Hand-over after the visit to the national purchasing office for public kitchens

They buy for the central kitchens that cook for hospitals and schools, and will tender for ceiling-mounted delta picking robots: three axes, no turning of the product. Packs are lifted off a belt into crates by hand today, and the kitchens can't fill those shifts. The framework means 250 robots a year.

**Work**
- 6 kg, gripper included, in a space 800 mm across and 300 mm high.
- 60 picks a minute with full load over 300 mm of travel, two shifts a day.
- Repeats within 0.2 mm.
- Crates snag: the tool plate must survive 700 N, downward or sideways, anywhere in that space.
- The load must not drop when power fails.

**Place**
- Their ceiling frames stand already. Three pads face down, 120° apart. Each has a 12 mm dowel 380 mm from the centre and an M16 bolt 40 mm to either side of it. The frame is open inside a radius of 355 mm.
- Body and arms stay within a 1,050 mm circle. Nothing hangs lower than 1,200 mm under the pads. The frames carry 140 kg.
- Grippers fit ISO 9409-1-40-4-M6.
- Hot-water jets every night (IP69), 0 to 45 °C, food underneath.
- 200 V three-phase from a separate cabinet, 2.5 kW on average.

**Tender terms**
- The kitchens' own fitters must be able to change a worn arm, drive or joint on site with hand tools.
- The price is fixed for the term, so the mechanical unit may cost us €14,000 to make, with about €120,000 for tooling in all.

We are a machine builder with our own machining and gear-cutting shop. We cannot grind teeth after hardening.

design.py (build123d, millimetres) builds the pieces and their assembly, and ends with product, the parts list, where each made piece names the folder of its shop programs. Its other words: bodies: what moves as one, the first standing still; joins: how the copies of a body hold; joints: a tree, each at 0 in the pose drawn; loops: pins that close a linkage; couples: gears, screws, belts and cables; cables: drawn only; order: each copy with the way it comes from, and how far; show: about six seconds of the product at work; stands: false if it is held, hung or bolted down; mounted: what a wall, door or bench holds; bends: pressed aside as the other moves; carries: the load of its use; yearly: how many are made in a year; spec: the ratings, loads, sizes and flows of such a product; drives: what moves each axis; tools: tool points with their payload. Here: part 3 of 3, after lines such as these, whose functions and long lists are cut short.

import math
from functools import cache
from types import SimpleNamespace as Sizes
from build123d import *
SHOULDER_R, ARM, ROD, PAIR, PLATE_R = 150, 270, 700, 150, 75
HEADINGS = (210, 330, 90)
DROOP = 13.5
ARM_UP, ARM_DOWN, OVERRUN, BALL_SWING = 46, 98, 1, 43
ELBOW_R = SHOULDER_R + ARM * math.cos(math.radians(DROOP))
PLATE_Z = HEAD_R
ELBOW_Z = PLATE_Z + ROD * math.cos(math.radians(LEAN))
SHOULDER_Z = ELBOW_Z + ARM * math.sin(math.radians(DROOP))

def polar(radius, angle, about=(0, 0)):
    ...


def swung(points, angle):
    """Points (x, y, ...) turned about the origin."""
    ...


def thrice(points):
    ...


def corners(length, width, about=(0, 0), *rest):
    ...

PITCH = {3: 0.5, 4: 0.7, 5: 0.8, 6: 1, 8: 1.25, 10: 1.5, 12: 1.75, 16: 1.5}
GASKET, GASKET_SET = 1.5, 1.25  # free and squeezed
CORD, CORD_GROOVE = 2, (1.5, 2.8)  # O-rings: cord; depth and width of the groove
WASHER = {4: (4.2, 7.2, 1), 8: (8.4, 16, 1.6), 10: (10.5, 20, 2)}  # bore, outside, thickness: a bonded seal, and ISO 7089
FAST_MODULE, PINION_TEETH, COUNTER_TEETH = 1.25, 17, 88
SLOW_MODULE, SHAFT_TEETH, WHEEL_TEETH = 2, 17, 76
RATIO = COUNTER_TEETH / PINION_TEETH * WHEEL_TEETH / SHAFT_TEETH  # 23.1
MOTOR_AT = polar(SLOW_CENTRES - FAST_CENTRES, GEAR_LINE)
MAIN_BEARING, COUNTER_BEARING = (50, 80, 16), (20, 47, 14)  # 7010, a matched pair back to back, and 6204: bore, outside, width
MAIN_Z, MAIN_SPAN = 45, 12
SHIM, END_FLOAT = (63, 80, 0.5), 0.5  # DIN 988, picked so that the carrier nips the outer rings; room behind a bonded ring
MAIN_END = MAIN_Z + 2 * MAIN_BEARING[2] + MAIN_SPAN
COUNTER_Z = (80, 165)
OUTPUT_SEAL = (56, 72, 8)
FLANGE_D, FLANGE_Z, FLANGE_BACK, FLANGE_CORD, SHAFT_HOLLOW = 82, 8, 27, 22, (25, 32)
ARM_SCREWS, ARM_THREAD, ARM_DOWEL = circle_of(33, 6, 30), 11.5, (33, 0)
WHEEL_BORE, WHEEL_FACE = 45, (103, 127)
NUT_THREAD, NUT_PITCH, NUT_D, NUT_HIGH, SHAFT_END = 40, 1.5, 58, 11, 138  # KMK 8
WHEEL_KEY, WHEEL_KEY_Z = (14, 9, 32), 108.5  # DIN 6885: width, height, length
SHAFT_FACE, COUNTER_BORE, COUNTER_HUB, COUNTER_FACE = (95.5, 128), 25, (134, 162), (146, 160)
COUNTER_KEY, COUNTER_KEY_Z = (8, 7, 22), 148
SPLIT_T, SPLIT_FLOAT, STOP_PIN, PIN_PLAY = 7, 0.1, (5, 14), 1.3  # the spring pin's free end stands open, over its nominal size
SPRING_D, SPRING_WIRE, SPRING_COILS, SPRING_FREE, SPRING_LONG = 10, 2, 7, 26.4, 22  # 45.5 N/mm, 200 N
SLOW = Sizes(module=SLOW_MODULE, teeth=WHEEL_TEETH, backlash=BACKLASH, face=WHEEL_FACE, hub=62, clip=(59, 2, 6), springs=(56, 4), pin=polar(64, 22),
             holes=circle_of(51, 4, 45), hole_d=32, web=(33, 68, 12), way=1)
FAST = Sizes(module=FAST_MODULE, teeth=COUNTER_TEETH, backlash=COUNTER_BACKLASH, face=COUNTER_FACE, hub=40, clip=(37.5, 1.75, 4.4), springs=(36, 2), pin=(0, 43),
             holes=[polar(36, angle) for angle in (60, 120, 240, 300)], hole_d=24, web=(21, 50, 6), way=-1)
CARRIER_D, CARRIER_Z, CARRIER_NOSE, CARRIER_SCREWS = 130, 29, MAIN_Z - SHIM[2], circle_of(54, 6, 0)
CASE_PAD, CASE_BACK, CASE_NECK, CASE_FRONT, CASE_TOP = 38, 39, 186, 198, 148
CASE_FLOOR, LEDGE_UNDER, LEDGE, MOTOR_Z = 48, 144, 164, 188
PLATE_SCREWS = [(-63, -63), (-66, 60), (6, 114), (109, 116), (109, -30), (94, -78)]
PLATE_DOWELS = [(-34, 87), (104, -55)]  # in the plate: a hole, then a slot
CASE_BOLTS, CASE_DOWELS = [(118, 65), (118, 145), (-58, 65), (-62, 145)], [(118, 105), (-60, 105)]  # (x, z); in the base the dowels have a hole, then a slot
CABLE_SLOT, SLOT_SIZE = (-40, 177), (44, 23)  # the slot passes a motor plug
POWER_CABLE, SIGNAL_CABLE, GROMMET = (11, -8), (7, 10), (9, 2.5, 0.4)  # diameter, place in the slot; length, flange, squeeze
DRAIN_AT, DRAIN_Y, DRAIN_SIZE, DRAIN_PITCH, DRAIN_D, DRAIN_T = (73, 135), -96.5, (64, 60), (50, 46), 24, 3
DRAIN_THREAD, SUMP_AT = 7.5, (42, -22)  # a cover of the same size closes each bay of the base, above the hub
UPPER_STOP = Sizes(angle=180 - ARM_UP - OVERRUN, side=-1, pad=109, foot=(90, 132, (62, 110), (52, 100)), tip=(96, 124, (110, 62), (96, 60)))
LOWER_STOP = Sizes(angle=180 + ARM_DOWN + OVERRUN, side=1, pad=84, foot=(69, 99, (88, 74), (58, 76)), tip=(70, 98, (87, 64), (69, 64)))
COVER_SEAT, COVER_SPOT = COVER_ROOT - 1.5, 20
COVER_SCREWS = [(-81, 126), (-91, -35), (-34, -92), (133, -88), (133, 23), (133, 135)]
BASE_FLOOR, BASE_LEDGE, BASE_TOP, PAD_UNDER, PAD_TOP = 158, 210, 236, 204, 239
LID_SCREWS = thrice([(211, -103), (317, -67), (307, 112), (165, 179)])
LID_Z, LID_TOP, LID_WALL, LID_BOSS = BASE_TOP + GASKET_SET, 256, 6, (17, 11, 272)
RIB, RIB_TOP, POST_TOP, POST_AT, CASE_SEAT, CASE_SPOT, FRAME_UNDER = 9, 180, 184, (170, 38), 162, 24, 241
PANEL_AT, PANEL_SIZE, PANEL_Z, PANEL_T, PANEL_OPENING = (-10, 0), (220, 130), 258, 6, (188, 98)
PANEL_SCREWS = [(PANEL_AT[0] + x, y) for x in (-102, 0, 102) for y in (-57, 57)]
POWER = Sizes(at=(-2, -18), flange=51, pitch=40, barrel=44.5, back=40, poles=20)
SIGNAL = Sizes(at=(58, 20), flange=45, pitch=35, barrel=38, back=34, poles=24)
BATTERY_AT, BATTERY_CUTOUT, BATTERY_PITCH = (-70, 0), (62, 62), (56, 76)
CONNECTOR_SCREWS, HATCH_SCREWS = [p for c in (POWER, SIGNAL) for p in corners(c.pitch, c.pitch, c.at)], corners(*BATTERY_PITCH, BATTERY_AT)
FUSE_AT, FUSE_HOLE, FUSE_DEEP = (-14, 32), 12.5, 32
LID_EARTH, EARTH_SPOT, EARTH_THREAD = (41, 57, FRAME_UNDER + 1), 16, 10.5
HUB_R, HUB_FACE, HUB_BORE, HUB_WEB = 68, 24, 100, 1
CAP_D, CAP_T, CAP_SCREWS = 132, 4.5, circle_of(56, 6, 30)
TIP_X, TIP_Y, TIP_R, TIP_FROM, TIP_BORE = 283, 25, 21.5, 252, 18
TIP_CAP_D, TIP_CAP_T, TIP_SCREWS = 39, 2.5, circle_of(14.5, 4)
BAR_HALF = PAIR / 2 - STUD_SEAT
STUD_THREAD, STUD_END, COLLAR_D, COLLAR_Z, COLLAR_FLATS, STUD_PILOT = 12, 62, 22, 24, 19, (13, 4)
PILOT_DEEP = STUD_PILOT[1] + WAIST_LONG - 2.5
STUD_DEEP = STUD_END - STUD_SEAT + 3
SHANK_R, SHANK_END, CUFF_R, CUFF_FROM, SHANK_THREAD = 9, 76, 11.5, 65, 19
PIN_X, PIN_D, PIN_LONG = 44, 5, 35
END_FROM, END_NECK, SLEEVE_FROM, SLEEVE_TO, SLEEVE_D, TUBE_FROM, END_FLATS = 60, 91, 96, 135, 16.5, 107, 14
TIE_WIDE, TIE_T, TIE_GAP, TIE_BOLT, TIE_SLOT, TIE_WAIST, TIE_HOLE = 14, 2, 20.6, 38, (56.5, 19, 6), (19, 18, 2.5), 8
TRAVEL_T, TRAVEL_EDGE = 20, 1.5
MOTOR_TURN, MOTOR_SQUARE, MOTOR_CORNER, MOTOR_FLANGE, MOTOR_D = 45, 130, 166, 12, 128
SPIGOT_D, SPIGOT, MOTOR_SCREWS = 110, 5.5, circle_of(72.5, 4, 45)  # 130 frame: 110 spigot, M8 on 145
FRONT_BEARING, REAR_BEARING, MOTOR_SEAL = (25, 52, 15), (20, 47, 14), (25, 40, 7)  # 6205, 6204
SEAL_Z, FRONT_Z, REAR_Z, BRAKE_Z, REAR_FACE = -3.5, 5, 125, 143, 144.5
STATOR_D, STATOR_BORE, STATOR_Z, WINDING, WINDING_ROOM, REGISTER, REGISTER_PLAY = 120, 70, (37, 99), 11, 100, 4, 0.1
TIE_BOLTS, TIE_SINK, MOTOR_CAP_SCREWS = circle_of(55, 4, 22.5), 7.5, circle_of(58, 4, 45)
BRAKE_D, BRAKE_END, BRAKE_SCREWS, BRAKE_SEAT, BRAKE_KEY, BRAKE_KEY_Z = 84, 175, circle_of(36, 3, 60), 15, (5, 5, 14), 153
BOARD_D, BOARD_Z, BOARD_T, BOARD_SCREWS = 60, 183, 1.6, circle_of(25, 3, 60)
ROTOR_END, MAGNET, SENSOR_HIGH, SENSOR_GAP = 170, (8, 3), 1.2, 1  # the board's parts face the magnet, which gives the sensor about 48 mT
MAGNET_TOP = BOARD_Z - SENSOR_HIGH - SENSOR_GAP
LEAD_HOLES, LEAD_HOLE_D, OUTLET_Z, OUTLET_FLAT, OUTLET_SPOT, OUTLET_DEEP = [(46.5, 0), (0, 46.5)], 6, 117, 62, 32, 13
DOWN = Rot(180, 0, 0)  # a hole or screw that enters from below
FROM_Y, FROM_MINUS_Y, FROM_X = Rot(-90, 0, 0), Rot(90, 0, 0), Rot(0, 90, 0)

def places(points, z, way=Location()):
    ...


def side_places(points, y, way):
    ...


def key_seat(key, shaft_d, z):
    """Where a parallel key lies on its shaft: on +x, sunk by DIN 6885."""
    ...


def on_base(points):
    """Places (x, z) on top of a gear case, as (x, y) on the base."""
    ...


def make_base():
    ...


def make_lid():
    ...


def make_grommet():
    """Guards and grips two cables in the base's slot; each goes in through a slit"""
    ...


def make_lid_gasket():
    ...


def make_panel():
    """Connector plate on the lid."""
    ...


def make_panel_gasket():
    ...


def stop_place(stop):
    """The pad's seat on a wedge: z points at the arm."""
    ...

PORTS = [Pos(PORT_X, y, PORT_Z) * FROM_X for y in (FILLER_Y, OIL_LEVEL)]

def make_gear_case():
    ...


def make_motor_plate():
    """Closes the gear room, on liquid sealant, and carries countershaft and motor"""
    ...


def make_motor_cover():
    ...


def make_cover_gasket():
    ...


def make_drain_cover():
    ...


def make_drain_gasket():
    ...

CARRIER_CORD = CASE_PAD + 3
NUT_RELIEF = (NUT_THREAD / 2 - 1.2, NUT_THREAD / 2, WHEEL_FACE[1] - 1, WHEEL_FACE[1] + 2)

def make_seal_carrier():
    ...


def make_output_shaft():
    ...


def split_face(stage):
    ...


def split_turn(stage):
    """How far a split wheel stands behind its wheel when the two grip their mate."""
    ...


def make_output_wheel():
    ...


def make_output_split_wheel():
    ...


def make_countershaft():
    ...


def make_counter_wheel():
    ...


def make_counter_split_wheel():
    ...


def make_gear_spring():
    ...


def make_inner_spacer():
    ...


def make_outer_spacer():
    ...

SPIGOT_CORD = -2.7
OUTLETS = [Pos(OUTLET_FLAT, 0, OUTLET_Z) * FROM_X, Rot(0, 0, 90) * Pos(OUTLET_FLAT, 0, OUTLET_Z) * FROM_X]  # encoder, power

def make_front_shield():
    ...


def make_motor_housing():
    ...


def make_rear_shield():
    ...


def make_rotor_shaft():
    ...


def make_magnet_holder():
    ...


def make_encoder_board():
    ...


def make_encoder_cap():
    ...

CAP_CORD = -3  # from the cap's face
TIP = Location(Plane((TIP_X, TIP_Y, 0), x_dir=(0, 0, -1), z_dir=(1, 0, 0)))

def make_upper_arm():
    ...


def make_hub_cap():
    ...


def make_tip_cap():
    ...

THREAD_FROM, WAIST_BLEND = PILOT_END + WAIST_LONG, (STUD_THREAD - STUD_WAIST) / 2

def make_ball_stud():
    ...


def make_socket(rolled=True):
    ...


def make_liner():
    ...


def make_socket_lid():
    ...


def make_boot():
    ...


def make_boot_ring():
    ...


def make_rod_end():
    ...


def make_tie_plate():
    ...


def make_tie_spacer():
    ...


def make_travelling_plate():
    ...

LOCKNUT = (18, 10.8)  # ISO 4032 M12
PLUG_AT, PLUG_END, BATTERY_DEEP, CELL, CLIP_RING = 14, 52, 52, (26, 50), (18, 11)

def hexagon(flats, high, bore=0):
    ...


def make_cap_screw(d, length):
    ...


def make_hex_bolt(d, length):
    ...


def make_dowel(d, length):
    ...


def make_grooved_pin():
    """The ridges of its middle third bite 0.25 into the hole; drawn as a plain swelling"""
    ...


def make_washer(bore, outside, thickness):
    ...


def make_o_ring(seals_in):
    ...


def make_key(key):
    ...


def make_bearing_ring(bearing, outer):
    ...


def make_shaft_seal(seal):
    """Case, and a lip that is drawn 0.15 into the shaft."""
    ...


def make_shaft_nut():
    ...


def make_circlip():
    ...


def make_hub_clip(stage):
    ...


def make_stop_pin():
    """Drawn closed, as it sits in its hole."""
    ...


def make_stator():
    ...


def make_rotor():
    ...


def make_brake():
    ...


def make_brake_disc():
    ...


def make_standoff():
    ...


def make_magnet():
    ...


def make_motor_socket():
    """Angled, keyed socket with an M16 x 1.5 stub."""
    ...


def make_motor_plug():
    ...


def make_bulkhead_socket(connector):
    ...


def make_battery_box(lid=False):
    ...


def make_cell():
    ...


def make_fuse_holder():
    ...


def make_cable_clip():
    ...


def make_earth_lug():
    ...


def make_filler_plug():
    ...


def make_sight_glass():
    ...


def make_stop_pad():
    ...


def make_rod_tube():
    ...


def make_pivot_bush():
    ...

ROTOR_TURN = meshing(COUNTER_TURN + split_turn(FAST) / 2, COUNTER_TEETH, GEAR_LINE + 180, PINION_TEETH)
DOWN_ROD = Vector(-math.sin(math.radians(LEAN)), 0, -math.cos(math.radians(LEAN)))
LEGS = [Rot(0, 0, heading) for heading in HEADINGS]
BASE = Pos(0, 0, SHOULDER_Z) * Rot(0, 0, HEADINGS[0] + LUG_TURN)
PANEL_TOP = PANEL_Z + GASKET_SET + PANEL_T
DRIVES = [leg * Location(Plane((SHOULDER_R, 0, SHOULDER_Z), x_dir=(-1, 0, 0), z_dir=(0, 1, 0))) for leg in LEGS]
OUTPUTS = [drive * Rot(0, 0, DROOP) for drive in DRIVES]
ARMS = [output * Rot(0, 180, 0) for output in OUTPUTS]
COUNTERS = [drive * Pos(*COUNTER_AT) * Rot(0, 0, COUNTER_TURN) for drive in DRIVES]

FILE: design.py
MOTORS = [drive * Pos(*MOTOR_AT, MOTOR_Z) * Rot(0, 0, MOTOR_TURN) for drive in DRIVES]
ROTORS = [drive * Pos(*MOTOR_AT, MOTOR_Z) * Rot(0, 0, ROTOR_TURN) for drive in DRIVES]
DRAINS = [drive * side_places([spot], y, FROM_MINUS_Y)[0] for spot, y in ((DRAIN_AT, DRAIN_Y), (SUMP_AT, CASE_TOP)) for drive in DRIVES]
EARTHS = [BASE * Pos(0, 0, POST_TOP), BASE * Pos(*LID_EARTH) * Rot(0, 0, -90) * DOWN]
# Twelve ball joints: leg by leg, rod by rod, the elbow before the plate
BALLS = [leg * Location(Plane((r, side * PAIR / 2, z), x_dir=DOWN_ROD * way, z_dir=(0, -side, 0)))
         for leg in LEGS for side in (1, -1) for r, z, way in ((ELBOW_R, ELBOW_Z, 1), (PLATE_R, PLATE_Z, -1))]
SHANKS = [ball * FROM_X for ball in BALLS]
TIES = [leg * Location(Plane(Vector(ELBOW_R, 0, ELBOW_Z) + DOWN_ROD * PIN_X, x_dir=(0, 1, 0), z_dir=(-DOWN_ROD.Z, 0, DOWN_ROD.X))) for leg in LEGS]
TIE_SIDES = [tie * flip * Pos(0, 0, TIE_GAP / 2) for tie in TIES for flip in (Location(), DOWN)]
PLUGS = [outlet * Pos(0, 0, PLUG_AT) * FROM_X for outlet in OUTLETS]
POSTS = [BASE * Rot(0, 0, 120 * k) * Pos(*POST_AT, POST_TOP) for k in range(3)]
MAIN_SEATS = [Pos(0, 0, MAIN_Z), Pos(0, 0, MAIN_END - MAIN_BEARING[2])]
SQUEEZED = Pos(0, 0, (GASKET_SET - GASKET) / 2)
STAGES = [(wheel, stage) for k in range(3) for wheel, stage in ((OUTPUTS[k], SLOW), (COUNTERS[k], FAST))]
SPRINGS = [wheel * Rot(0, 0, 360 * n / stage.springs[1]) * Pos(stage.springs[0], -SPRING_LONG / 2, stage.face[0] - SPLIT_FLOAT / 2) * FROM_Y
           for wheel, stage in STAGES for n in range(stage.springs[1])]
STOP_PINS = [wheel * Pos(*stage.pin, split_face(stage)[0]) for wheel, stage in STAGES]


def copies(piece, frames, spots=(Location(),)):
    return [frame * spot * piece for frame in frames for spot in spots]


if __name__ == "__main__":
    assembly = Compound(children=[
        BASE * make_base(),  # Base-1
        BASE * Pos(0, 0, BASE_TOP) * SQUEEZED * make_lid_gasket(),  # Lid gasket-1
        BASE * make_lid(),  # Lid-1
        *copies(make_hex_bolt(8, 50), [BASE], places(LID_SCREWS, LID_BOSS[2])),  # Lid bolt
        BASE * Pos(0, 0, PANEL_Z) * SQUEEZED * make_panel_gasket(),  # Panel gasket-1
        BASE * Pos(0, 0, PANEL_Z + GASKET_SET) * make_panel(),  # Connector panel-1
        *copies(make_hex_bolt(5, 16), [BASE], places(PANEL_SCREWS, PANEL_TOP)),  # Panel bolt
        BASE * Pos(*POWER.at, PANEL_TOP) * make_bulkhead_socket(POWER),  # Power connector-1
        BASE * Pos(*SIGNAL.at, PANEL_TOP) * make_bulkhead_socket(SIGNAL),  # Signal connector-1
        *copies(make_washer(*WASHER[4]), [BASE], places(CONNECTOR_SCREWS, PANEL_TOP + 4) + places(HATCH_SCREWS, PANEL_TOP + 6)),  # Screw seal
        *copies(make_cap_screw(4, 10), [BASE], places(CONNECTOR_SCREWS, PANEL_TOP + 4 + WASHER[4][2])),  # Connector screw
        BASE * Pos(*BATTERY_AT, PANEL_TOP) * make_battery_box(),  # Battery box-1
        *copies(make_cell(), [BASE], places(corners(CELL[0] + 2, CELL[0] + 2, BATTERY_AT), PANEL_TOP + 3 - CELL[1])),  # Backup cell
        BASE * Pos(*BATTERY_AT, PANEL_TOP + 3) * make_battery_box(lid=True),  # Battery hatch-1
        *copies(make_cap_screw(4, 12), [BASE], places(HATCH_SCREWS, PANEL_TOP + 6 + WASHER[4][2])),  # Hatch screw
        BASE * Pos(*FUSE_AT, PANEL_TOP) * make_fuse_holder(),  # Battery fuse-1
        BASE * Pos(*FUSE_AT, PANEL_TOP - PANEL_T - 3) * hexagon(14, 3, 12),  # Fuse nut-1
        *copies(make_grommet(), DRIVES, side_places([CABLE_SLOT], BASE_FLOOR, FROM_Y)),  # Grommet
        *copies(make_cable_clip(), POSTS),  # Cable clip
        *copies(make_cap_screw(6, 12), POSTS, [Pos(0, 0, 1.6)]),  # Clip screw
        *copies(make_earth_lug(), EARTHS),  # Earth lug
        *copies(make_cap_screw(6, 10), EARTHS, [Pos(0, 0, 1)]),  # Earth screw
        *copies(make_gear_case(), DRIVES),  # Gear case
        *copies(make_washer(*WASHER[10]), [BASE], places(on_base(CASE_BOLTS), CASE_SEAT)),  # Case washer
        *copies(make_cap_screw(10, 35), [BASE], places(on_base(CASE_BOLTS), CASE_SEAT + WASHER[10][2])),  # Case screw
        *copies(make_dowel(10, 24), DRIVES, side_places(CASE_DOWELS, CASE_TOP - 14, FROM_Y)),  # Case dowel
        *copies(make_filler_plug(), DRIVES, PORTS[:1]),  # Filler plug
        *copies(make_sight_glass(), DRIVES, PORTS[1:]),  # Sight glass
        *copies(make_drain_gasket(), DRAINS, [SQUEEZED]),  # Drain gasket
        *copies(make_drain_cover(), DRAINS, [Pos(0, 0, GASKET_SET)]),  # Drain cover
        *copies(make_hex_bolt(5, 10), DRAINS, places(corners(*DRAIN_PITCH), GASKET_SET + DRAIN_T)),  # Drain bolt
        *copies(make_stop_pad(), DRIVES, [stop_place(UPPER_STOP), stop_place(LOWER_STOP)]),  # Stop pad
        *copies(make_bearing_ring(MAIN_BEARING, True), DRIVES, MAIN_SEATS),  # Main bearing outer
        *copies(make_bearing_ring(MAIN_BEARING, False), DRIVES, MAIN_SEATS),  # Main bearing inner
        *copies(make_outer_spacer(), DRIVES, [Pos(0, 0, MAIN_Z + MAIN_BEARING[2])]),  # Outer spacer
        *copies(make_inner_spacer(), DRIVES, [Pos(0, 0, MAIN_Z + MAIN_BEARING[2])]),  # Inner spacer
        *copies(make_washer(SHIM[0], SHIM[1] - 0.2, SHIM[2]), DRIVES, [Pos(0, 0, CARRIER_NOSE)]),  # Bearing shim
        *copies(make_seal_carrier(), DRIVES),  # Seal carrier
        *copies(make_shaft_seal(OUTPUT_SEAL), DRIVES, [Pos(0, 0, CARRIER_Z)]),  # Output seal
        *copies(make_o_ring(MAIN_BEARING[1]), DRIVES, [Pos(0, 0, CARRIER_CORD)]),  # Carrier O-ring
        *copies(make_cap_screw(5, 12), DRIVES, places(CARRIER_SCREWS, CARRIER_Z + 5.5, DOWN)),  # Carrier screw
        *copies(make_output_shaft(), OUTPUTS),  # Output shaft
        *copies(make_key(WHEEL_KEY), OUTPUTS, [Location(key_seat(WHEEL_KEY, WHEEL_BORE, WHEEL_KEY_Z))]),  # Output key
        *copies(make_output_wheel(), OUTPUTS),  # Output wheel
        *copies(make_output_split_wheel(), OUTPUTS, [Rot(0, 0, split_turn(SLOW))]),  # Output split wheel
        *copies(make_hub_clip(SLOW), OUTPUTS),  # Output clip
        *copies(make_shaft_nut(), OUTPUTS, [Pos(0, 0, WHEEL_FACE[1])]),  # Shaft nut
        *copies(make_bearing_ring(COUNTER_BEARING, True), COUNTERS, [Pos(0, 0, z) for z in COUNTER_Z]),  # Counter bearing outer
        *copies(make_bearing_ring(COUNTER_BEARING, False), COUNTERS, [Pos(0, 0, z) for z in COUNTER_Z]),  # Counter bearing inner

        *copies(make_countershaft(), COUNTERS),  # Countershaft
        *copies(make_key(COUNTER_KEY), COUNTERS, [Location(key_seat(COUNTER_KEY, COUNTER_BORE, COUNTER_KEY_Z))]),  # Counter key
        *copies(make_counter_wheel(), COUNTERS),  # Counter wheel
        *copies(make_counter_split_wheel(), COUNTERS, [Rot(0, 0, split_turn(FAST))]),  # Counter split wheel
        *copies(make_hub_clip(FAST), COUNTERS),  # Counter clip
        *copies(make_gear_spring(), SPRINGS),  # Gear spring
        *copies(make_stop_pin(), STOP_PINS),  # Stop pin
        *copies(make_motor_plate(), DRIVES),  # Motor plate
        *copies(make_dowel(6, 20), DRIVES, places(PLATE_DOWELS, LEDGE - 12)),  # Plate dowel
        *copies(make_cap_screw(6, 35), DRIVES, places(PLATE_SCREWS, MOTOR_Z)),  # Plate screw
        *copies(make_front_shield(), MOTORS),  # Motor front shield
        *copies(make_o_ring(SPIGOT_D), MOTORS, [Pos(0, 0, SPIGOT_CORD)]),  # Motor O-ring
        *copies(make_cap_screw(8, 25), MOTORS, places(MOTOR_SCREWS, MOTOR_FLANGE)),  # Motor screw
        *copies(make_shaft_seal(MOTOR_SEAL), MOTORS, [Pos(0, 0, SEAL_Z + MOTOR_SEAL[2]) * DOWN]),  # Motor seal
        *copies(make_bearing_ring(FRONT_BEARING, True), MOTORS, [Pos(0, 0, FRONT_Z)]),  # Front bearing outer
        *copies(make_bearing_ring(FRONT_BEARING, False), MOTORS, [Pos(0, 0, FRONT_Z)]),  # Front bearing inner
        *copies(make_circlip(), MOTORS),  # Circlip
        *copies(make_rotor_shaft(), ROTORS),  # Rotor shaft
        *copies(make_rotor(), ROTORS),  # Motor rotor
        *copies(make_motor_housing(), MOTORS),  # Motor housing
        *copies(make_stator(), MOTORS),  # Motor stator
        *copies(make_bearing_ring(REAR_BEARING, True), MOTORS, [Pos(0, 0, REAR_Z)]),  # Rear bearing outer
        *copies(make_bearing_ring(REAR_BEARING, False), MOTORS, [Pos(0, 0, REAR_Z)]),  # Rear bearing inner
        *copies(make_rear_shield(), MOTORS),  # Motor rear shield
        *copies(make_cap_screw(5, 110), MOTORS, places(TIE_BOLTS, REAR_FACE - TIE_SINK)),  # Stator screw
        *copies(make_key(BRAKE_KEY), ROTORS, [Location(key_seat(BRAKE_KEY, BRAKE_SEAT, BRAKE_KEY_Z))]),  # Brake key
        *copies(make_brake(), MOTORS),  # Brake
        *copies(make_brake_disc(), ROTORS),  # Brake disc
        *copies(make_cap_screw(4, 40), MOTORS, places(BRAKE_SCREWS, BRAKE_END)),  # Brake screw
        *copies(make_magnet_holder(), ROTORS),  # Magnet holder
        *copies(make_magnet(), ROTORS, [Pos(0, 0, MAGNET_TOP - MAGNET[1])]),  # Encoder magnet
        *copies(make_standoff(), MOTORS, places(BOARD_SCREWS, BRAKE_END)),  # Standoff
        *copies(make_encoder_board(), MOTORS, [Pos(0, 0, BOARD_Z + BOARD_T) * DOWN]),  # Encoder board
        *copies(make_cap_screw(3, 6), MOTORS, places(BOARD_SCREWS, BOARD_Z + BOARD_T)),  # Board screw
        *copies(make_encoder_cap(), MOTORS),  # Encoder cap
        *copies(make_cap_screw(4, 12), MOTORS, places(MOTOR_CAP_SCREWS, REAR_FACE + 3)),  # Encoder cap screw
        *copies(make_motor_socket(), MOTORS, OUTLETS[:1]),  # Encoder socket
        *copies(make_motor_socket(), MOTORS, OUTLETS[1:]),  # Power socket
        *copies(make_motor_plug(), MOTORS, PLUGS[:1]),  # Encoder plug
        *copies(make_motor_plug(), MOTORS, PLUGS[1:]),  # Power plug
        *copies(make_cover_gasket(), DRIVES, [Pos(0, 0, CASE_FRONT) * SQUEEZED]),  # Cover gasket
        *copies(make_motor_cover(), DRIVES),  # Motor cover
        *copies(make_hex_bolt(8, 25), DRIVES, places(COVER_SCREWS, COVER_SEAT)),  # Cover bolt
        *copies(make_upper_arm(), ARMS),  # Upper arm
        *copies(make_dowel(8, 18), OUTPUTS, places([ARM_DOWEL], FLANGE_Z + 10, DOWN)),  # Arm dowel
        *copies(make_o_ring(FLANGE_D), OUTPUTS, [Pos(0, 0, FLANGE_CORD)]),  # Flange O-ring
        *copies(make_washer(*WASHER[8]), ARMS, places(ARM_SCREWS, HUB_WEB)),  # Arm washer
        *copies(make_cap_screw(8, 20), ARMS, places(ARM_SCREWS, HUB_WEB + WASHER[8][2])),  # Arm screw
        *copies(make_hub_cap(), ARMS),  # Hub cap
        *copies(make_o_ring(HUB_BORE), ARMS, [Pos(0, 0, HUB_FACE + CAP_CORD)]),  # Hub O-ring
        *copies(make_hex_bolt(6, 16), ARMS, places(CAP_SCREWS, HUB_FACE + CAP_T)),  # Hub cap bolt
        *copies(make_tip_cap(), ARMS, [TIP]),  # Tip cap
        *copies(make_o_ring(TIP_BORE), ARMS, [TIP * Pos(0, 0, CAP_CORD)]),  # Tip O-ring
        *copies(make_hex_bolt(4, 10), ARMS, [TIP * at for at in places(TIP_SCREWS, TIP_CAP_T)]),  # Tip cap bolt
        *copies(make_ball_stud(), BALLS),  # Ball stud
        *copies(make_socket(), BALLS),  # Socket
        *copies(make_liner(), BALLS),  # Liner
        *copies(make_boot(), BALLS),  # Boot
        *copies(make_boot_ring(), BALLS),  # Boot ring
        *copies(make_socket_lid(), BALLS),  # Socket lid
        *copies(make_grooved_pin(), BALLS, [Pos(PIN_X, -PIN_LONG / 2, 0) * FROM_Y]),  # Pivot pin
        *copies(make_rod_end(), SHANKS),  # Rod end
        *copies(hexagon(*LOCKNUT, STUD_THREAD), SHANKS, [Pos(0, 0, SHANK_END)]),  # Locknut
        *copies(make_rod_tube(), SHANKS[::2]),  # Rod tube
        *copies(make_tie_plate(), TIE_SIDES),  # Tie plate
        *copies(make_pivot_bush(), TIE_SIDES, places([(PAIR / 2, 0), (-PAIR / 2, 0)], 0)),  # Pivot bush
        *copies(make_tie_spacer(), TIES, places([(TIE_BOLT, 0), (-TIE_BOLT, 0)], 0)),  # Tie spacer
        *copies(make_hex_bolt(5, 10), TIE_SIDES, places([(TIE_BOLT, 0), (-TIE_BOLT, 0)], TIE_T)),  # Tie bolt
        Pos(0, 0, PLATE_Z) * LEGS[0] * make_travelling_plate(),  # Travelling plate-1
    ])


# ================================================================ the product
def at(frame, x=0, y=0, z=0):
    return [round(v, 4) for v in (frame * Pos(x, y, z)).position]


def along(frame, x=0, y=0, z=1):
    return [round(v, 6) for v in ((frame * Pos(x, y, z)).position - frame.position).normalized()]


def of(k, *names, each=1):
    """The copies of these pieces that belong to leg, rod or ball joint k."""
    return [f"{name}-{k * each + n + 1}" for name in names for n in range(each)]


def pair(k, first, second, *how):
    return [f"{first}-{k + 1}", f"{second}-{k + 1}", *how]


def made(folder, material, finish, **more):
    return {"folder": folder, "material": material, "finish": finish, **more}


def bought(name, finish=None, **more):
    return {"bought": name, **({"finish": finish} if finish else {}), **more}


def thread(male, d, start, end, pitch=None):
    return {"male": male, "d": d, "pitch": pitch or PITCH[d], "from": list(start), "to": list(end)}


def put(names, frame=None, way=(0, 0, 1), travel=60, **more):
    return {"put": names, **({"from": along(frame, *way), "travel": travel} if frame else {}), **more}


def group(name, *steps):
    return {"group": name, "steps": list(steps)}


BACK, SIDE = (0, 0, -1), (1, 0, 0)


def motor_steps(k):
    motor, rotor = MOTORS[k], ROTORS[k]
    return group(
        f"motor {k + 1}",
        put(of(k, "Motor front shield")), put(of(k, "Motor seal"), motor),
        group(f"rotor shaft {k + 1}", put(of(k, "Rotor shaft")), put(of(k, "Front bearing outer", "Front bearing inner"), motor, BACK, 90)),
        put([f"@rotor shaft {k + 1}"], motor, travel=100),
        *(put(of(k, *names), motor, travel=170) for names in (["Circlip"], ["Motor rotor"], ["Motor housing"], ["Motor stator"], ["Rear bearing outer", "Rear bearing inner"], ["Motor rear shield"])),
        put(of(k, "Stator screw", each=4), motor, travel=150), put(of(k, "Brake key"), rotor, SIDE, 70),
        put(of(k, "Brake", "Brake disc"), motor), put(of(k, "Brake screw", each=3), motor),
        put(of(k, "Magnet holder"), motor), put(of(k, "Encoder magnet"), motor), put(of(k, "Standoff", each=3), motor),
        put(of(k, "Encoder board"), motor), put(of(k, "Board screw", each=3), motor),
        put(of(k, "Encoder socket"), motor * OUTLETS[0]), put(of(k, "Power socket"), motor * OUTLETS[1]),
        put(of(k, "Encoder cap"), motor, travel=70), put(of(k, "Encoder cap screw", each=4), motor, travel=80),
        put(of(k, "Motor O-ring"), motor, BACK))


def gear_springs(k, stage):
    springs = of(k, "Gear spring", each=SLOW.springs[1] + FAST.springs[1])
    return springs[:SLOW.springs[1]] if stage is SLOW else springs[SLOW.springs[1]:]


def wheel_steps(k, name, stage):
    """The split wheel is laid on the springs, wound against them by its large holes, and pinned."""
    parts = (gear_springs(k, stage), of(k, f"{name} split wheel"), of(k, f"{name} clip"), of(2 * k + (stage is FAST), "Stop pin"))
    return group(f"{name.lower()} wheel {k + 1}", put(of(k, f"{name} wheel")), *(put(names, DRIVES[k], BACK, 30) for names in parts))


def drain_steps(n):
    return [put(names, DRAINS[n]) for names in (of(n, "Drain gasket"), of(n, "Drain cover"), of(n, "Drain bolt", each=4))]


def drive_steps(k):
    drive, arm, n = DRIVES[k], ARMS[k], k + 1
    main, counter = (lambda i: of(2 * k + i, "Main bearing outer", "Main bearing inner")), (lambda i: of(2 * k + i, "Counter bearing outer", "Counter bearing inner"))
    return group(
        f"drive {n}",
        put(of(k, "Gear case")),
        *(put(names, drive, BACK, 170) for names in (main(1), of(k, "Outer spacer"), of(k, "Inner spacer"), main(0), of(k, "Bearing shim"))),
        group(f"carrier {n}", put(of(k, "Seal carrier")), put(of(k, "Output seal"), drive, BACK), put(of(k, "Carrier O-ring"), drive)),
        put([f"@carrier {n}"], drive, BACK, 110), put(of(k, "Carrier screw", each=6), drive, BACK, 110), put(of(k, "Output shaft"), drive, BACK, 200),
        put(counter(0), drive, travel=130),
        put(of(k, "Output key"), path=[[10 * v for v in along(OUTPUTS[k], *SIDE)], [110 * v for v in along(drive)]]),
        wheel_steps(k, "Output", SLOW), put([f"@output wheel {n}"], drive, travel=120), put(of(k, "Shaft nut"), drive, travel=80),
        group(f"countershaft {n}", put(of(k, "Countershaft")), put(of(k, "Counter key"), COUNTERS[k], SIDE),
              wheel_steps(k, "Counter", FAST), put([f"@counter wheel {n}"], drive), put(counter(1), drive)),
        put([f"@countershaft {n}"], drive, travel=130),
        put(of(k, "Plate dowel", each=2), drive), put(of(k, "Motor plate"), drive), put(of(k, "Plate screw", each=6), drive),
        motor_steps(k), put([f"@motor {n}"], drive, travel=70), put(of(k, "Motor screw", each=4), drive, travel=240),
        *drain_steps(k),
        put(of(k, "Filler plug", "Sight glass"), drive, SIDE), put(of(k, "Case dowel", each=2), drive, (0, 1, 0)),
        *(put(of(2 * k + i, "Stop pad"), path=[[10 * v for v in along(drive * stop_place(stop))], [90 * v for v in along(drive, *BACK)]]) for i, stop in enumerate((UPPER_STOP, LOWER_STOP))),
        put(of(k, "Arm dowel") + of(k, "Flange O-ring"), arm, travel=100), put(of(k, "Upper arm"), arm, travel=110), *(put(of(k, name, each=6), arm, travel=90) for name in ("Arm washer", "Arm screw")),
        group(f"hub cap {n}", put(of(k, "Hub cap")), put(of(k, "Hub O-ring"), arm, BACK)), put([f"@hub cap {n}"], arm), put(of(k, "Hub cap bolt", each=6), arm),
        group(f"tip cap {n}", put(of(k, "Tip cap")), put(of(k, "Tip O-ring"), arm * TIP, BACK)), put([f"@tip cap {n}"], arm * TIP), put(of(k, "Tip cap bolt", each=4), arm * TIP))


def rod_steps(r):
    steps = [put(of(r, "Rod tube"))]
    for j in (2 * r, 2 * r + 1):
        steps += [group(f"ball joint {j + 1}", put(of(j, "Ball stud")), put(of(j, "Liner"), BALLS[j], BACK), put(of(j, "Socket"), BALLS[j], BACK), put(of(j, "Pivot pin"), BALLS[j], (0, 1, 0)),
                        *(put(of(j, name), BALLS[j], travel=70) for name in ("Boot", "Boot ring")),
                        group(f"rod end {j + 1}", put(of(j, "Rod end")), put(of(j, "Locknut"), SHANKS[j], BACK)), put([f"@rod end {j + 1}"], SHANKS[j])),
                  put([f"@ball joint {j + 1}"], SHANKS[j], BACK)]
    return [group(f"rod {r + 1}", *steps), put([f"@rod {r + 1}"], BALLS[2 * r], BACK, STUD_DEEP)]


def tie_steps(k):
    inner, outer = 2 * k + 1, 2 * k
    side = lambda s, *more: group(f"tie {s + 1}", put(of(s, "Tie plate")), put(of(s, "Pivot bush", each=2), TIE_SIDES[s], BACK), *more)
    behind = [[far * v for v in along(frame, *way)] for far, frame, way in ((30, TIE_SIDES[inner], (0, 0, 1)), (150, BALLS[4 * k], SIDE), (600, TIES[k], SIDE))]
    return [side(inner, put(of(k, "Tie spacer", each=2), TIE_SIDES[inner], BACK), put(of(inner, "Tie bolt", each=2), TIE_SIDES[inner])), put([f"@tie {inner + 1}"], path=behind),
            side(outer), put([f"@tie {outer + 1}"], TIE_SIDES[outer], travel=30), put(of(outer, "Tie bolt", each=2), TIE_SIDES[outer], travel=30)]


def cable(d, finish, *points):
    """Points are (frame, place, direction)."""
    return {"d": d, "finish": finish, "through": [["frame", at(frame, *place), along(frame, *way)] for frame, place, way in points]}


def leg_cables(k):
    """Between connector and clip each cable lies in a service loop, so that the panel lifts 200 for wiring"""
    drive, motor, post, bay, (x, z) = DRIVES[k], MOTORS[k], POSTS[k], BASE * Rot(0, 0, 120 * k), CABLE_SLOT
    under, (off, high) = PANEL_TOP - 16, CLIP_RING
    (thick, left), (thin, right) = POWER_CABLE, SIGNAL_CABLE
    loop = lambda x0, x1, y, level, last: [(bay, (x0, y, level), (0, -1, 0)), (bay, ((x0 + x1) / 2, y - (x1 - x0) / 2, level), SIDE), (bay, (x1, y, level), (0, 1, 0)), (bay, (x1, -26, last), (0, 1, 0))]
    start = lambda connector, radius, drop, way: [(BASE, (*polar(radius, way, connector.at), under), BACK), (BASE, (*polar(radius + drop, way, connector.at), under - drop), (*polar(1, way), 0))]
    return [
        cable(thick, "black rubber", *start(POWER, 10, 48, (270, 40, 145)[k]), *loop(0, 99, -112, 199, 197),
              (post, (-30, -off - thin / 2, high), SIDE), (post, (0, -off - thin / 2, high), SIDE), (post, (50, -off, high + 3), SIDE),
              (drive, (x + left, BASE_FLOOR + 2, z), (0, -1, 0)), (drive, (x + left, 128, z), (0, -1, 0)), (drive, (x - 3, 90, z + 30), (0.1, -0.55, 1)), (motor * PLUGS[1], (0, 0, PLUG_END), BACK)),
        cable(thin, "green rubber", *start(SIGNAL, 8, 32, (250, 30, 165)[k]), *loop(-14, 86, -125, 215, 203),
              (post, (-30, -off + thick / 2, high), SIDE), (post, (0, -off + thick / 2, high), SIDE), (post, (45, -off + 10, high), SIDE),
              (drive, (x + right, BASE_FLOOR + 2, z), (0, -1, 0)), (drive, (x + right, 124, z), (0, -1, 0)), (drive, (x + 24, 104, z + 29), (0.8, -0.1, 0.6)), (drive, (40, 98, z + 42), (1, -0.3, 0.1)),
              (motor * PLUGS[0], (0, 0, PLUG_END), BACK)),
        cable(3, "orange rubber", (motor, (-12, 40, STATOR_Z[1] + WINDING), (0.3, 0.3, 1)), (motor, (-2, 52, OUTLET_Z), (0, 1, 0)), (motor, (-2, 62, OUTLET_Z), (0, 1, 0))),
        cable(1.5, "white rubber", (motor, (40, -12, STATOR_Z[1] + WINDING), (0.3, 0.3, 1)), (motor, (52, -3, OUTLET_Z - 1), SIDE), (motor, (62, -3, OUTLET_Z - 1), SIDE)),
        cable(2, "blue rubber", (motor, (0, BRAKE_D / 2, REAR_FACE + 20), (0, 1, -1)), (motor, (*LEAD_HOLES[1], REAR_FACE), BACK), (motor, (*LEAD_HOLES[1], REAR_Z), BACK), (motor, (2, 56, OUTLET_Z), (0, 1, 0))),
        cable(3, "grey rubber", (motor, (BOARD_D / 2 - 1, 0, BOARD_Z - 2), SIDE), (motor, (*LEAD_HOLES[0], BRAKE_END - 8), BACK), (motor, (*LEAD_HOLES[0], REAR_Z + 2), BACK), (motor, (57, 0, OUTLET_Z), SIDE))]


def panel_cables():
    """Battery, fuse and earth; the earth leads have loops too"""
    box, (fx, fy), (px, py), (sx, sy), up = BATTERY_AT[0] + BATTERY_CUTOUT[0] / 2 - 0.5, FUSE_AT, POWER.at, SIGNAL.at, (0, 0, 1)
    under = lambda x, y, depth, way: (BASE, (x, y, PANEL_TOP - depth), way)
    return [
        cable(2, "red rubber", under(box, fy - 10, 41, SIDE), under(fx, fy, FUSE_DEEP, up)),
        cable(2, "red rubber", under(fx + 5, fy, FUSE_DEEP - 6, SIDE), under(20, fy + 3, 30, SIDE), under(sx - 6, sy + 12, 16, up)),
        cable(2, "black rubber", under(box, 16, 30, SIDE), under(10, 16, 28, SIDE), under(sx - 12, sy - 7, 16, up)),
        cable(3.5, "yellow rubber", under(px - 13, py - 8, 16, BACK), under(-30, -55, 38, (-0.3, -1, 0)), under(0, -90, 36, SIDE), under(62, -70, 40, (0.5, 1, -0.3)),
              (BASE, (55, -18, POST_TOP + 5), (-0.7, 1, -0.2)), (EARTHS[0], (18, 0, 2), (-1, 0, 0))),
        cable(3.5, "yellow rubber", under(px + 13, py - 8, 16, BACK), under(40, -35, 33, SIDE), under(125, -15, 31, (0.5, 1, 0)), under(130, 50, 31, (-1, 1, 0)),
              under(85, 68, 32, (-1, -0.2, 0)), under(52, 46, 34, (-1, -0.8, 0.3)), (EARTHS[1], (16, 0, 2), (0, 0, -1)))]


def reaching(x, y, depth):
    """The shoulders' moves that bring the plate's centre to x, y, so far under the shoulder axes."""
    moves = {}
    for k, heading in enumerate(HEADINGS):
        (u, v), = swung([(x, y)], -heading)
        u += PLATE_R - SHOULDER_R
        span = math.hypot(u, depth)
        moves[f"J{k + 1}"] = round(math.degrees(math.atan2(depth, u) - math.acos((ARM**2 + span**2 - ROD**2 + v**2) / (2 * ARM * span))) - DROOP, 1)
    return moves


# Base, gear cases and upper arms are A356-T6: the raw castings are solution treated, quenched and aged before they are machined; listed as A356
YELLOW, CAST, BAR, GEAR_STEEL, SHAFT_STEEL = "#f2c80f paint", "aluminium A356", "aluminium 6061-T6", "case-hardening steel 16MnCr5", "alloy steel 42CrMo4"
MOTOR_NAME = "frameless AC servo motor 120 x 62, 200 V 1.8 kW, 6 Nm to 2900 rpm, 18 Nm peak, 4000 rpm at most, with a Pt1000 sensor in the winding"
BRAKE_NAME = "spring-applied brake 84 mm, 6 Nm, 24 V 20 W"
MAIN_NAME = "angular contact ball bearing 7010, 25 degrees, 50 x 80 x 16, ground for light preload"
MOTOR_RATED, MOTOR_PEAK, MOTOR_RPM, EFFICIENCY, PAYLOAD = 6, 18, 4000, 0.96, 6
STUB = [thread(True, 16, (0, 0, 0), (0, 0, -8))]
LEG_RANGE = range(3)

product = {
    "name": "Ceiling-mounted three-axis delta picking robot, 6 kg",
    "yearly": 250,
    "pieces": {
        "Base": made("base", CAST, YELLOW),
        "Lid": made("lid", CAST, YELLOW),
        "Lid gasket": made("lid_gasket", "rubber NBR", "black rubber"),
        "Connector panel": made("panel", "aluminium 5052-H32", YELLOW),
        "Panel gasket": made("panel_gasket", "rubber NBR", "black rubber"),
        "Grommet": made("grommet", "rubber NBR", "black rubber"),
        "Gear case": made("gear_case", CAST, YELLOW),
        "Drain cover": made("drain_cover", "aluminium 5052-H32", YELLOW),
        "Drain gasket": made("drain_gasket", "rubber NBR", "black rubber"),
        "Motor plate": made("motor_plate", BAR, "aluminium"),
        "Motor cover": made("motor_cover", CAST, YELLOW),
        "Cover gasket": made("cover_gasket", "rubber NBR", "black rubber"),
        "Seal carrier": made("seal_carrier", BAR, YELLOW),
        "Outer spacer": made("outer_spacer", "steel C45", "steel"),
        "Inner spacer": made("inner_spacer", "steel C45", "steel"),
        "Output shaft": made("output_shaft", SHAFT_STEEL, "nickel", threads=[thread(True, NUT_THREAD, (0, 0, SHAFT_END), (0, 0, NUT_RELIEF[3]), NUT_PITCH)]),
        "Output wheel": made("output_wheel", GEAR_STEEL, "steel"),
        "Countershaft": made("countershaft", GEAR_STEEL, "steel"),
        "Counter wheel": made("counter_wheel", GEAR_STEEL, "steel"),
        "Output split wheel": made("output_split_wheel", GEAR_STEEL, "steel"),
        "Counter split wheel": made("counter_split_wheel", GEAR_STEEL, "steel"),
        "Gear spring": made("gear_spring", "spring steel", "steel"),
        "Motor housing": made("motor_housing", BAR, "black anodised aluminium"),
        "Motor front shield": made("front_shield", BAR, "black anodised aluminium"),
        "Motor rear shield": made("rear_shield", BAR, "black anodised aluminium"),
        "Rotor shaft": made("rotor_shaft", GEAR_STEEL, "steel", threads=[thread(False, 6, (0, 0, ROTOR_END), (0, 0, ROTOR_END - 11))]),
        "Magnet holder": made("magnet_holder", "brass C360", "brass", threads=[thread(True, 6, (0, 0, ROTOR_END - 2), (0, 0, ROTOR_END - 9))]),
        "Encoder board": made("encoder_board", "FR4", "green"),
        "Encoder cap": made("encoder_cap", "PBT-GF30 V0", "#c0281e plastic"),
        "Upper arm": made("upper_arm", CAST, YELLOW, threads=[thread(False, STUD_THREAD, (ARM, 0, s * (BAR_HALF - PILOT_DEEP)), (ARM, 0, s * (BAR_HALF - STUD_DEEP))) for s in (1, -1)]),
        "Hub cap": made("hub_cap", BAR, YELLOW),
        "Tip cap": made("tip_cap", BAR, YELLOW),
        "Ball stud": made("ball_stud", "stainless steel 420", "stainless steel", threads=[thread(True, STUD_THREAD, (0, 0, THREAD_FROM), (0, 0, STUD_END))]),
        "Socket": made("socket", BAR, "#1a1616 anodised", set=True, threads=[thread(False, STUD_THREAD, (SHANK_END, 0, 0), (SHANK_END - SHANK_THREAD, 0, 0))]),
        "Liner": made("liner", "acetal (POM)", "white plastic", flexible=True),
        "Boot": made("boot", "rubber NBR", "#221e1c rubber"),
        "Boot ring": made("boot_ring", BAR, "#1a1616 anodised"),
        "Socket lid": made("socket_lid", "rubber NBR", "#221e1c rubber"),
        "Rod end": made("rod_end", "stainless steel 303", "stainless steel", threads=[thread(True, STUD_THREAD, (0, 0, END_FROM), (0, 0, END_NECK))]),
        "Tie plate": made("tie_plate", "stainless spring steel 301", "stainless steel"),
        "Tie spacer": made("tie_spacer", BAR, "aluminium"),
        "Travelling plate": made("travelling_plate", BAR, YELLOW, threads=[
            thread(False, STUD_THREAD, (*a, 0), (*b, 0)) for s in (1, -1) for a, b in zip(*(thrice([(PLATE_R, s * (BAR_HALF - deep))]) for deep in (PILOT_DEEP, STUD_DEEP)))]),
        "Rod tube": bought("pultruded high-modulus carbon fibre tube 14 x 8, 200 GPa, 486 long", "#1c1a18 plastic", material="carbon fibre", grams=80),
        "Locknut": bought("ISO4032 M12", "stainless steel"),
        "Pivot pin": bought("centre-grooved pin ISO 8742 5 x 35", "stainless steel", material="stainless steel 303"),
        "Pivot bush": bought("flanged polymer plain bearing 5 x 7 x 4", "dark grey plastic", material="PA6", grams=0.2),
        "Main bearing outer": bought(MAIN_NAME, "steel", grams=170),
        "Main bearing inner": bought(MAIN_NAME, "steel", grams=90),
        **{f"{where} bearing {part}": bought(f"BEARING {number}") for where, number in (("Counter", 6204), ("Front", 6205), ("Rear", 6204)) for part in ("outer", "inner")},
        "Output seal": bought("double-lip shaft seal 56 x 72 x 8 FKM", "#5a3a28 rubber", material="rubber FKM", grams=20),
        "Motor seal": bought("shaft seal 25 x 40 x 7 FKM", "#5a3a28 rubber", material="rubber FKM", grams=8),
        **{f"{where} O-ring": bought(f"ORING {bore - 3}x{CORD}") for where, bore in (("Carrier", MAIN_BEARING[1]), ("Motor", SPIGOT_D), ("Flange", FLANGE_D), ("Hub", HUB_BORE), ("Tip", TIP_BORE))},
        **{f"{where} key": bought("parallel key DIN 6885 A {} x {} x {}".format(*key), "steel", material="steel C45")
           for where, key in (("Output", WHEEL_KEY), ("Counter", COUNTER_KEY), ("Brake", BRAKE_KEY))},
        "Shaft nut": bought("shaft nut KMK 8 with locking insert, M40 x 1.5", "blackened steel", material="steel C45", threads=[thread(False, NUT_THREAD, (0, 0, 0), (0, 0, NUT_HIGH), NUT_PITCH)]),
        "Bearing shim": bought("shim ring DIN 988 63 x 80 x 0.5", "steel", material="spring steel"),
        "Circlip": bought("circlip DIN 472 52 x 2", "blackened steel", material="spring steel", flexible=True),
        **{f"{where} clip": bought(f"circlip DIN 471 {stage.hub} x {stage.clip[1]}", "blackened steel", material="spring steel", flexible=True) for where, stage in (("Output", SLOW), ("Counter", FAST))},
        "Stop pin": bought("spring pin ISO 8752 5 x 14", "blackened steel", material="spring steel"),
        "Motor stator": bought(MOTOR_NAME, "#3a3a3e paint", grams=3700),
        "Motor rotor": bought(MOTOR_NAME, "steel", grams=1350),
        "Brake": bought(BRAKE_NAME, "zinc steel", grams=850, threads=[thread(False, 3, (x, y, BRAKE_END), (x, y, BRAKE_END - 7)) for x, y in BOARD_SCREWS]),
        "Brake disc": bought(BRAKE_NAME, "blackened steel", grams=90),
        "Encoder magnet": bought("disc magnet 8 x 3, N42SH, magnetised across its diameter", "nickel", grams=1.1),
        "Standoff": bought("hexagon standoff M3 x 8, male and female", "brass", material="brass C360", threads=[thread(True, 3, (0, 0, 0), (0, 0, -6)), thread(False, 3, (0, 0, 8), (0, 0, 2))]),
        "Power socket": bought("angled motor socket M17, 7 poles, 630 V 14 A", "nickel", grams=45, threads=STUB),
        "Encoder socket": bought("angled signal socket M17, 8 poles, 60 V 3 A", "nickel", grams=45, threads=STUB),
        "Power plug": bought("keyed motor plug M17, 7 poles, 630 V 14 A", "nickel", grams=50),
        "Encoder plug": bought("keyed signal plug M17, 8 poles, 60 V 3 A", "nickel", grams=50),
        "Power connector": bought("sealed round flange connector, shell size 28, keyed, 19 poles and earth, 500 V 13 A", "grey paint", grams=120),
        "Signal connector": bought("sealed round flange connector, shell size 24, keyed, 24 poles, 50 V 5 A", "grey paint", grams=90),
        "Battery box": bought("sealed battery case for four C cells in series, 6 V", "black plastic", material="ABS", grams=80),
        "Battery hatch": bought("hatch with contacts and seal for the battery case", "black plastic", material="ABS", grams=25),
        "Backup cell": bought("alkaline cell LR14 (C), 1.5 V", "#b87333 paint", grams=68),
        "Battery fuse": bought("sealed panel fuse holder M12 x 1 with fuse 5 x 20, F 315 mA", "black plastic", material="PA6", grams=7, threads=[thread(True, 12, (0, 0, 0), (0, 0, -14), 1)]),
        "Fuse nut": bought("panel nut M12 x 1", "black plastic", material="PA6", threads=[thread(False, 12, (0, 0, 0), (0, 0, 3), 1)]),
        "Screw seal": bought("bonded sealing washer M4, stainless with NBR lip", "stainless steel", material="stainless steel 304"),
        "Case washer": bought("ISO7089 M10"),
        "Arm washer": bought("ISO7089 M8"),
        "Cable clip": bought("rubber-lined P-clip DIN 3016, 18 mm", "zinc steel", grams=10),
        "Earth lug": bought("ring terminal M6, 2.5 mm2", "tin", material="copper"),
        "Filler plug": bought("breather plug M16 x 1.5 with sealing ring and wash-down membrane", "stainless steel", material="stainless steel 304", threads=[thread(True, 16, (0, 0, 0), (0, 0, -12))]),
        "Sight glass": bought("oil sight glass M16 x 1.5 with sealing ring", "stainless steel", grams=20, threads=STUB),
        "Stop pad": bought("polyurethane buffer 20 x 6, 90 Shore A, with M5 stud", "#e0b010 plastic", grams=6, threads=[thread(True, 5, (0, 0, 0), (0, 0, -7))]),
        **{name: bought(f"ISO2338 {size}") for name, size in (("Case dowel", "10x24"), ("Plate dowel", "6x20"), ("Arm dowel", "8x18"))},
        **{name: bought(f"ISO4017 {size}", YELLOW) for name, size in (
            ("Lid bolt", "M8x50"), ("Panel bolt", "M5x16"), ("Drain bolt", "M5x10"), ("Cover bolt", "M8x25"), ("Hub cap bolt", "M6x16"), ("Tip cap bolt", "M4x10"))},
        "Tie bolt": bought("ISO4017 M5x10", "stainless steel"),
        **{name: bought(f"ISO4762 {size}", "stainless steel") for name, size in (("Connector screw", "M4x10"), ("Hatch screw", "M4x12"), ("Carrier screw", "M5x12"))},
        **{name: bought(f"ISO4762 {size}") for name, size in (
            ("Clip screw", "M6x12"), ("Earth screw", "M6x10"), ("Case screw", "M10x35"), ("Plate screw", "M6x35"), ("Motor screw", "M8x25"), ("Stator screw", "M5x110"),
            ("Brake screw", "M4x40"), ("Board screw", "M3x6"), ("Encoder cap screw", "M4x12"), ("Arm screw", "M8x20"))},
    },
    # A split wheel turns on its hub by no more than the teeth's errors, and is listed with its wheel
    "bodies": {
        "frame": ["Base-1"],
        **{f"arm {k + 1}": of(k, "Upper arm", "Output shaft", "Output key", "Output wheel", "Output split wheel", "Output clip", "Shaft nut", "Inner spacer", "Arm dowel", "Flange O-ring", "Hub cap", "Hub O-ring", "Tip cap", "Tip O-ring")
           + gear_springs(k, SLOW) + of(2 * k, "Stop pin") + of(k, "Main bearing inner", each=2) + of(k, "Arm washer", "Arm screw", "Hub cap bolt", each=6) + of(k, "Tip cap bolt", each=4) + of(4 * k, "Ball stud") + of(4 * k + 2, "Ball stud") for k in LEG_RANGE},
        **{f"countershaft {k + 1}": of(k, "Countershaft", "Counter key", "Counter wheel", "Counter split wheel", "Counter clip")
           + gear_springs(k, FAST) + of(2 * k + 1, "Stop pin") + of(k, "Counter bearing inner", each=2) for k in LEG_RANGE},
        **{f"rotor {k + 1}": of(k, "Rotor shaft", "Motor rotor", "Front bearing inner", "Rear bearing inner", "Brake key", "Brake disc", "Magnet holder", "Encoder magnet") for k in LEG_RANGE},
        **{f"rod {r + 1}": of(r, "Rod tube") + of(r, "Socket", "Liner", "Boot", "Boot ring", "Socket lid", "Pivot pin", "Rod end", "Locknut", each=2) for r in range(6)},
        **{f"tie {k + 1}": of(k, "Tie plate", "Tie spacer", each=2) + of(k, "Pivot bush", "Tie bolt", each=4) for k in LEG_RANGE},
        "plate": ["Travelling plate-1", *(f"Ball stud-{2 * r + 2}" for r in range(6))],
    },
    # Screws, studs and magnet holders go in with thread locker; motor plates and case tops close on liquid sealant, each case holds oil and each ball joint food-grade grease: none is listed
    # Shaft seals and m6 dowels are drawn without their oversize; the "glue" of bearing rings is a retaining compound that lets go under a puller
    "joins": [
        *(pair(k, *names) for k in LEG_RANGE for names in (
            ("Output seal", "Seal carrier", "press"), ("Motor seal", "Motor front shield", "press"), ("Output wheel", "Output shaft", "press"), ("Counter wheel", "Countershaft", "press"),
            ("Front bearing inner", "Rotor shaft", "press"), ("Rear bearing inner", "Rotor shaft", "press"), ("Motor rotor", "Rotor shaft", "press"), ("Circlip", "Motor front shield", "snap"),
            ("Brake disc", "Rotor shaft", "press"), ("Rear bearing outer", "Motor rear shield", "glue"), ("Encoder magnet", "Magnet holder", "glue"), ("Arm dowel", "Output shaft", "press"),
            ("Motor stator", "Motor housing", "glue"), ("Output clip", "Output wheel", "snap"), ("Counter clip", "Counter wheel", "snap"),
            ("Power plug", "Power socket", "press"), ("Encoder plug", "Encoder socket", "press"))),  # the plugs lock by a quarter-turn ring
        *([f"Stop pin-{2 * k + i}", f"{name} wheel-{k + 1}", "press"] for k in LEG_RANGE for i, name in ((1, "Output"), (2, "Counter"))),
        *([copy, "Base-1", "press"] for copy in of(0, "Grommet", each=3)),
        *([copy, f"{host}-{k + 1}", "press"] for k in LEG_RANGE for name, host in (
            ("Case dowel", "Gear case"), ("Plate dowel", "Gear case"), ("Main bearing inner", "Output shaft"), ("Counter bearing inner", "Countershaft")) for copy in of(k, name, each=2)),
        *([f"Counter bearing outer-{2 * k + i}", f"{host}-{k + 1}", "glue"] for k in LEG_RANGE for i, host in ((1, "Gear case"), (2, "Motor plate"))),
        *([copy, f"Gear case-{k + 1}", "glue"] for k in LEG_RANGE for copy in of(k, "Main bearing outer", each=2)),
        *(pair(j, *names) for j in range(12) for names in (("Socket", "Liner", "stake"), ("Boot", "Socket", "press"), ("Boot ring", "Boot", "press"), ("Socket lid", "Socket", "snap"), ("Pivot pin", "Socket", "press"))),
        *([f"Rod end-{j + 1}", f"Rod tube-{j // 2 + 1}", "glue"] for j in range(12)),
        *([f"Pivot bush-{j + 1}", f"Tie plate-{j // 2 + 1}", "press"] for j in range(12)),
    ],
    # The controller couples the shoulders' ranges to keep the plate in the envelope: one arm alone, with the others as drawn, binds a ball at about 90 below level
    "joints": [
        *({"name": f"J{k + 1}", "type": "hinge", "on": "frame", "moves": f"arm {k + 1}", "at": at(DRIVES[k]), "axis": along(DRIVES[k]), "range": [-ARM_UP - DROOP, ARM_DOWN - DROOP]} for k in LEG_RANGE),
        *({"name": f"{name} {k + 1}", "type": "hinge", "on": "frame", "moves": f"{name} {k + 1}", "at": at(frames[k], z=z), "axis": along(frames[k])}
          for name, frames, z in (("countershaft", COUNTERS, COUNTER_HUB[0]), ("rotor", ROTORS, STATOR_Z[0])) for k in LEG_RANGE),
        *({"name": f"elbow {r + 1}", "type": "ball", "on": f"arm {r // 2 + 1}", "moves": f"rod {r + 1}", "at": at(BALLS[2 * r]), "axis": along(BALLS[2 * r]), "range": [-BALL_SWING, BALL_SWING]} for r in range(6)),
        *({"name": f"tie {k + 1}", "type": "hinge", "on": f"rod {2 * k + 1}", "moves": f"tie {k + 1}", "at": at(TIES[k], PAIR / 2), "axis": along(TIES[k]), "range": [-BALL_SWING, BALL_SWING]} for k in LEG_RANGE),
        {"name": "plate ball", "type": "ball", "on": "rod 1", "moves": "plate", "at": at(BALLS[1]), "axis": along(BALLS[1]), "range": [-BALL_SWING, BALL_SWING]},
    ],
    "loops": [
        *({"type": "ball", "between": [f"rod {r + 1}", "plate"], "at": at(BALLS[2 * r + 1]), "axis": along(BALLS[2 * r + 1])} for r in range(1, 6)),
        *({"between": [f"tie {k + 1}", f"rod {2 * k + 2}"], "at": at(TIES[k], -PAIR / 2, z=side * TIE_GAP / 2), "axis": along(TIES[k])} for k in LEG_RANGE for side in (1, -1)),
    ],

    "couples": [
        *({"follows": f"countershaft {k + 1}", "drive": f"J{k + 1}", "ratio": -WHEEL_TEETH / SHAFT_TEETH, "between": pair(k, "Countershaft", "Output wheel")} for k in LEG_RANGE),
        *({"follows": f"rotor {k + 1}", "drive": f"countershaft {k + 1}", "ratio": -COUNTER_TEETH / PINION_TEETH, "between": pair(k, "Rotor shaft", "Counter wheel")} for k in LEG_RANGE),
    ],
    "bends": [pair(j, "Boot", "Ball stud") for j in range(12)],
    # The controller plans each move within the drives' peak torque, and brakes an arm before its range ends: with 6 kg that is about 7 g in the middle of the envelope and 4.5 g at its lower rim
    "drives": [{"joint": f"J{k + 1}", "by": pair(k, "Motor stator", "Motor rotor"), "rated": round(MOTOR_RATED * RATIO * EFFICIENCY), "peak": round(MOTOR_PEAK * RATIO * EFFICIENCY),
                "speed": round(MOTOR_RPM * 6 / RATIO), "brake": True} for k in LEG_RANGE],
    "tools": [{"on": "Travelling plate-1", "at": [0, 0, PLATE_Z - TRAVEL_T / 2], "payload_kg": PAYLOAD}],
    # Supply, all from the controller's cabinet, which holds the fuses, and whose two-channel stop circuit and fence switch cut the amplifiers and the brake rail:
    #   200 V three-phase from one amplifier an axis, 7 A, 21 A for a tenth of a second: power connector, black cable (4 x 1.5 + 2 x 0.5 mm2), power plug and socket, orange leads, stator
    #   24 V brake rail, 0.85 A a brake, one output an axis: the same black cable, blue leads, brake coil
    #   5 V encoder rail, 0.1 A, with one RS-485 pair an axis: signal connector, green cable (8 x 0.25 mm2), encoder plug and socket, grey lead, encoder board
    #   winding temperature, one pair an axis, which trips its amplifier at 130 C: signal connector, the same green cable, white leads, Pt1000 in the stator
    #   6 V backup, 1 mA: battery box, red lead, fuse, signal connector, the green cables, and back by the black lead
    #   earth: power connector, a yellow lead each to base and lid, and a core of each black cable
    "cables": [*(c for k in LEG_RANGE for c in leg_cables(k)), *panel_cables()],
    "order": [
        put(["Base-1"]), *(step for k in LEG_RANGE for step in drain_steps(3 + k)),
        *(step for k in LEG_RANGE for step in (drive_steps(k), put([f"@drive {k + 1}"], BASE, BACK, 300), *(put(of(k, name, each=4), BASE, travel=120) for name in ("Case washer", "Case screw")))),
        put(of(0, "Grommet", "Cable clip", each=3) + ["Earth lug-1"], BASE, travel=100), put(of(0, "Clip screw", each=3) + ["Earth screw-1"], BASE, travel=80),
        *(step for k in LEG_RANGE for step in (
            *(put(of(k, name), path=[[16 * v for v in along(MOTORS[k], *BACK)], [25 * v for v in along(MOTORS[k] * outlet)], [170 * v for v in along(MOTORS[k])]])
              for name, outlet in zip(("Encoder plug", "Power plug"), OUTLETS)),
            put(of(k, "Cover gasket"), DRIVES[k], travel=220), put(of(k, "Motor cover"), DRIVES[k], travel=220), put(of(k, "Cover bolt", each=6), DRIVES[k], travel=230))),
        group("lid", put(["Lid-1"]), put(["Earth lug-2"], BASE, BACK), put(["Earth screw-2"], BASE, BACK)),
        put(["Lid gasket-1"], BASE), put(["@lid"], BASE), put(of(0, "Lid bolt", each=12), BASE), put(["Panel gasket-1"], BASE),
        group("panel", put(["Connector panel-1"]), put(["Power connector-1", "Signal connector-1", "Battery box-1", "Battery fuse-1"], BASE, travel=90), put(["Fuse nut-1"], BASE, BACK),
              put(of(0, "Backup cell", each=4), BASE, travel=90), put(["Battery hatch-1"], BASE), put(of(0, "Screw seal", each=12), BASE),
              put(of(0, "Connector screw", each=8) + of(0, "Hatch screw", each=4), BASE)),
        put(["@panel"], BASE, travel=80), put(of(0, "Panel bolt", each=6), BASE),
        # Each stud is screwed home by a straight key in its ball, through the socket's open back, and draws its rod along; the lids go in last
        *rod_steps(0), put(["Travelling plate-1"], BALLS[1], travel=40), *(step for r in range(1, 6) for step in rod_steps(r)),
        *(put(of(j, "Socket lid"), BALLS[j], BACK, 15) for j in range(12)),
        *(step for k in LEG_RANGE for step in tie_steps(k)),
    ],
    "show": [{"move": reaching(*place), "seconds": seconds} for place, seconds in (
        ((-330, 0, 580), 0.6), ((-330, 0, 800), 0.4), ((-330, 0, 580), 0.4), ((330, 0, 580), 0.8), ((330, 0, 800), 0.4), ((330, 0, 580), 0.4),
        ((0, -330, 580), 0.6), ((0, -330, 800), 0.4), ((0, -330, 580), 0.4), ((0, 330, 580), 0.7), ((0, 330, 800), 0.4), ((0, 0, SHOULDER_Z - PLATE_Z), 0.6))],
    "carries": [{"on": ["Travelling plate-1"], "newtons": 10 * PAYLOAD}],
    "stands": False,
    "mounted": ["Base-1"],
    "spec": {"grams": 126000, "volts": 200, "watts": 2500, "ip": 69, "mates": [["Travelling plate-1", "PCD 40"]],
             "loads": [{"on": "Travelling plate-1", "newtons": 700, "way": way} for way in ([0, 0, -1], [1, 0, 0])]},
}
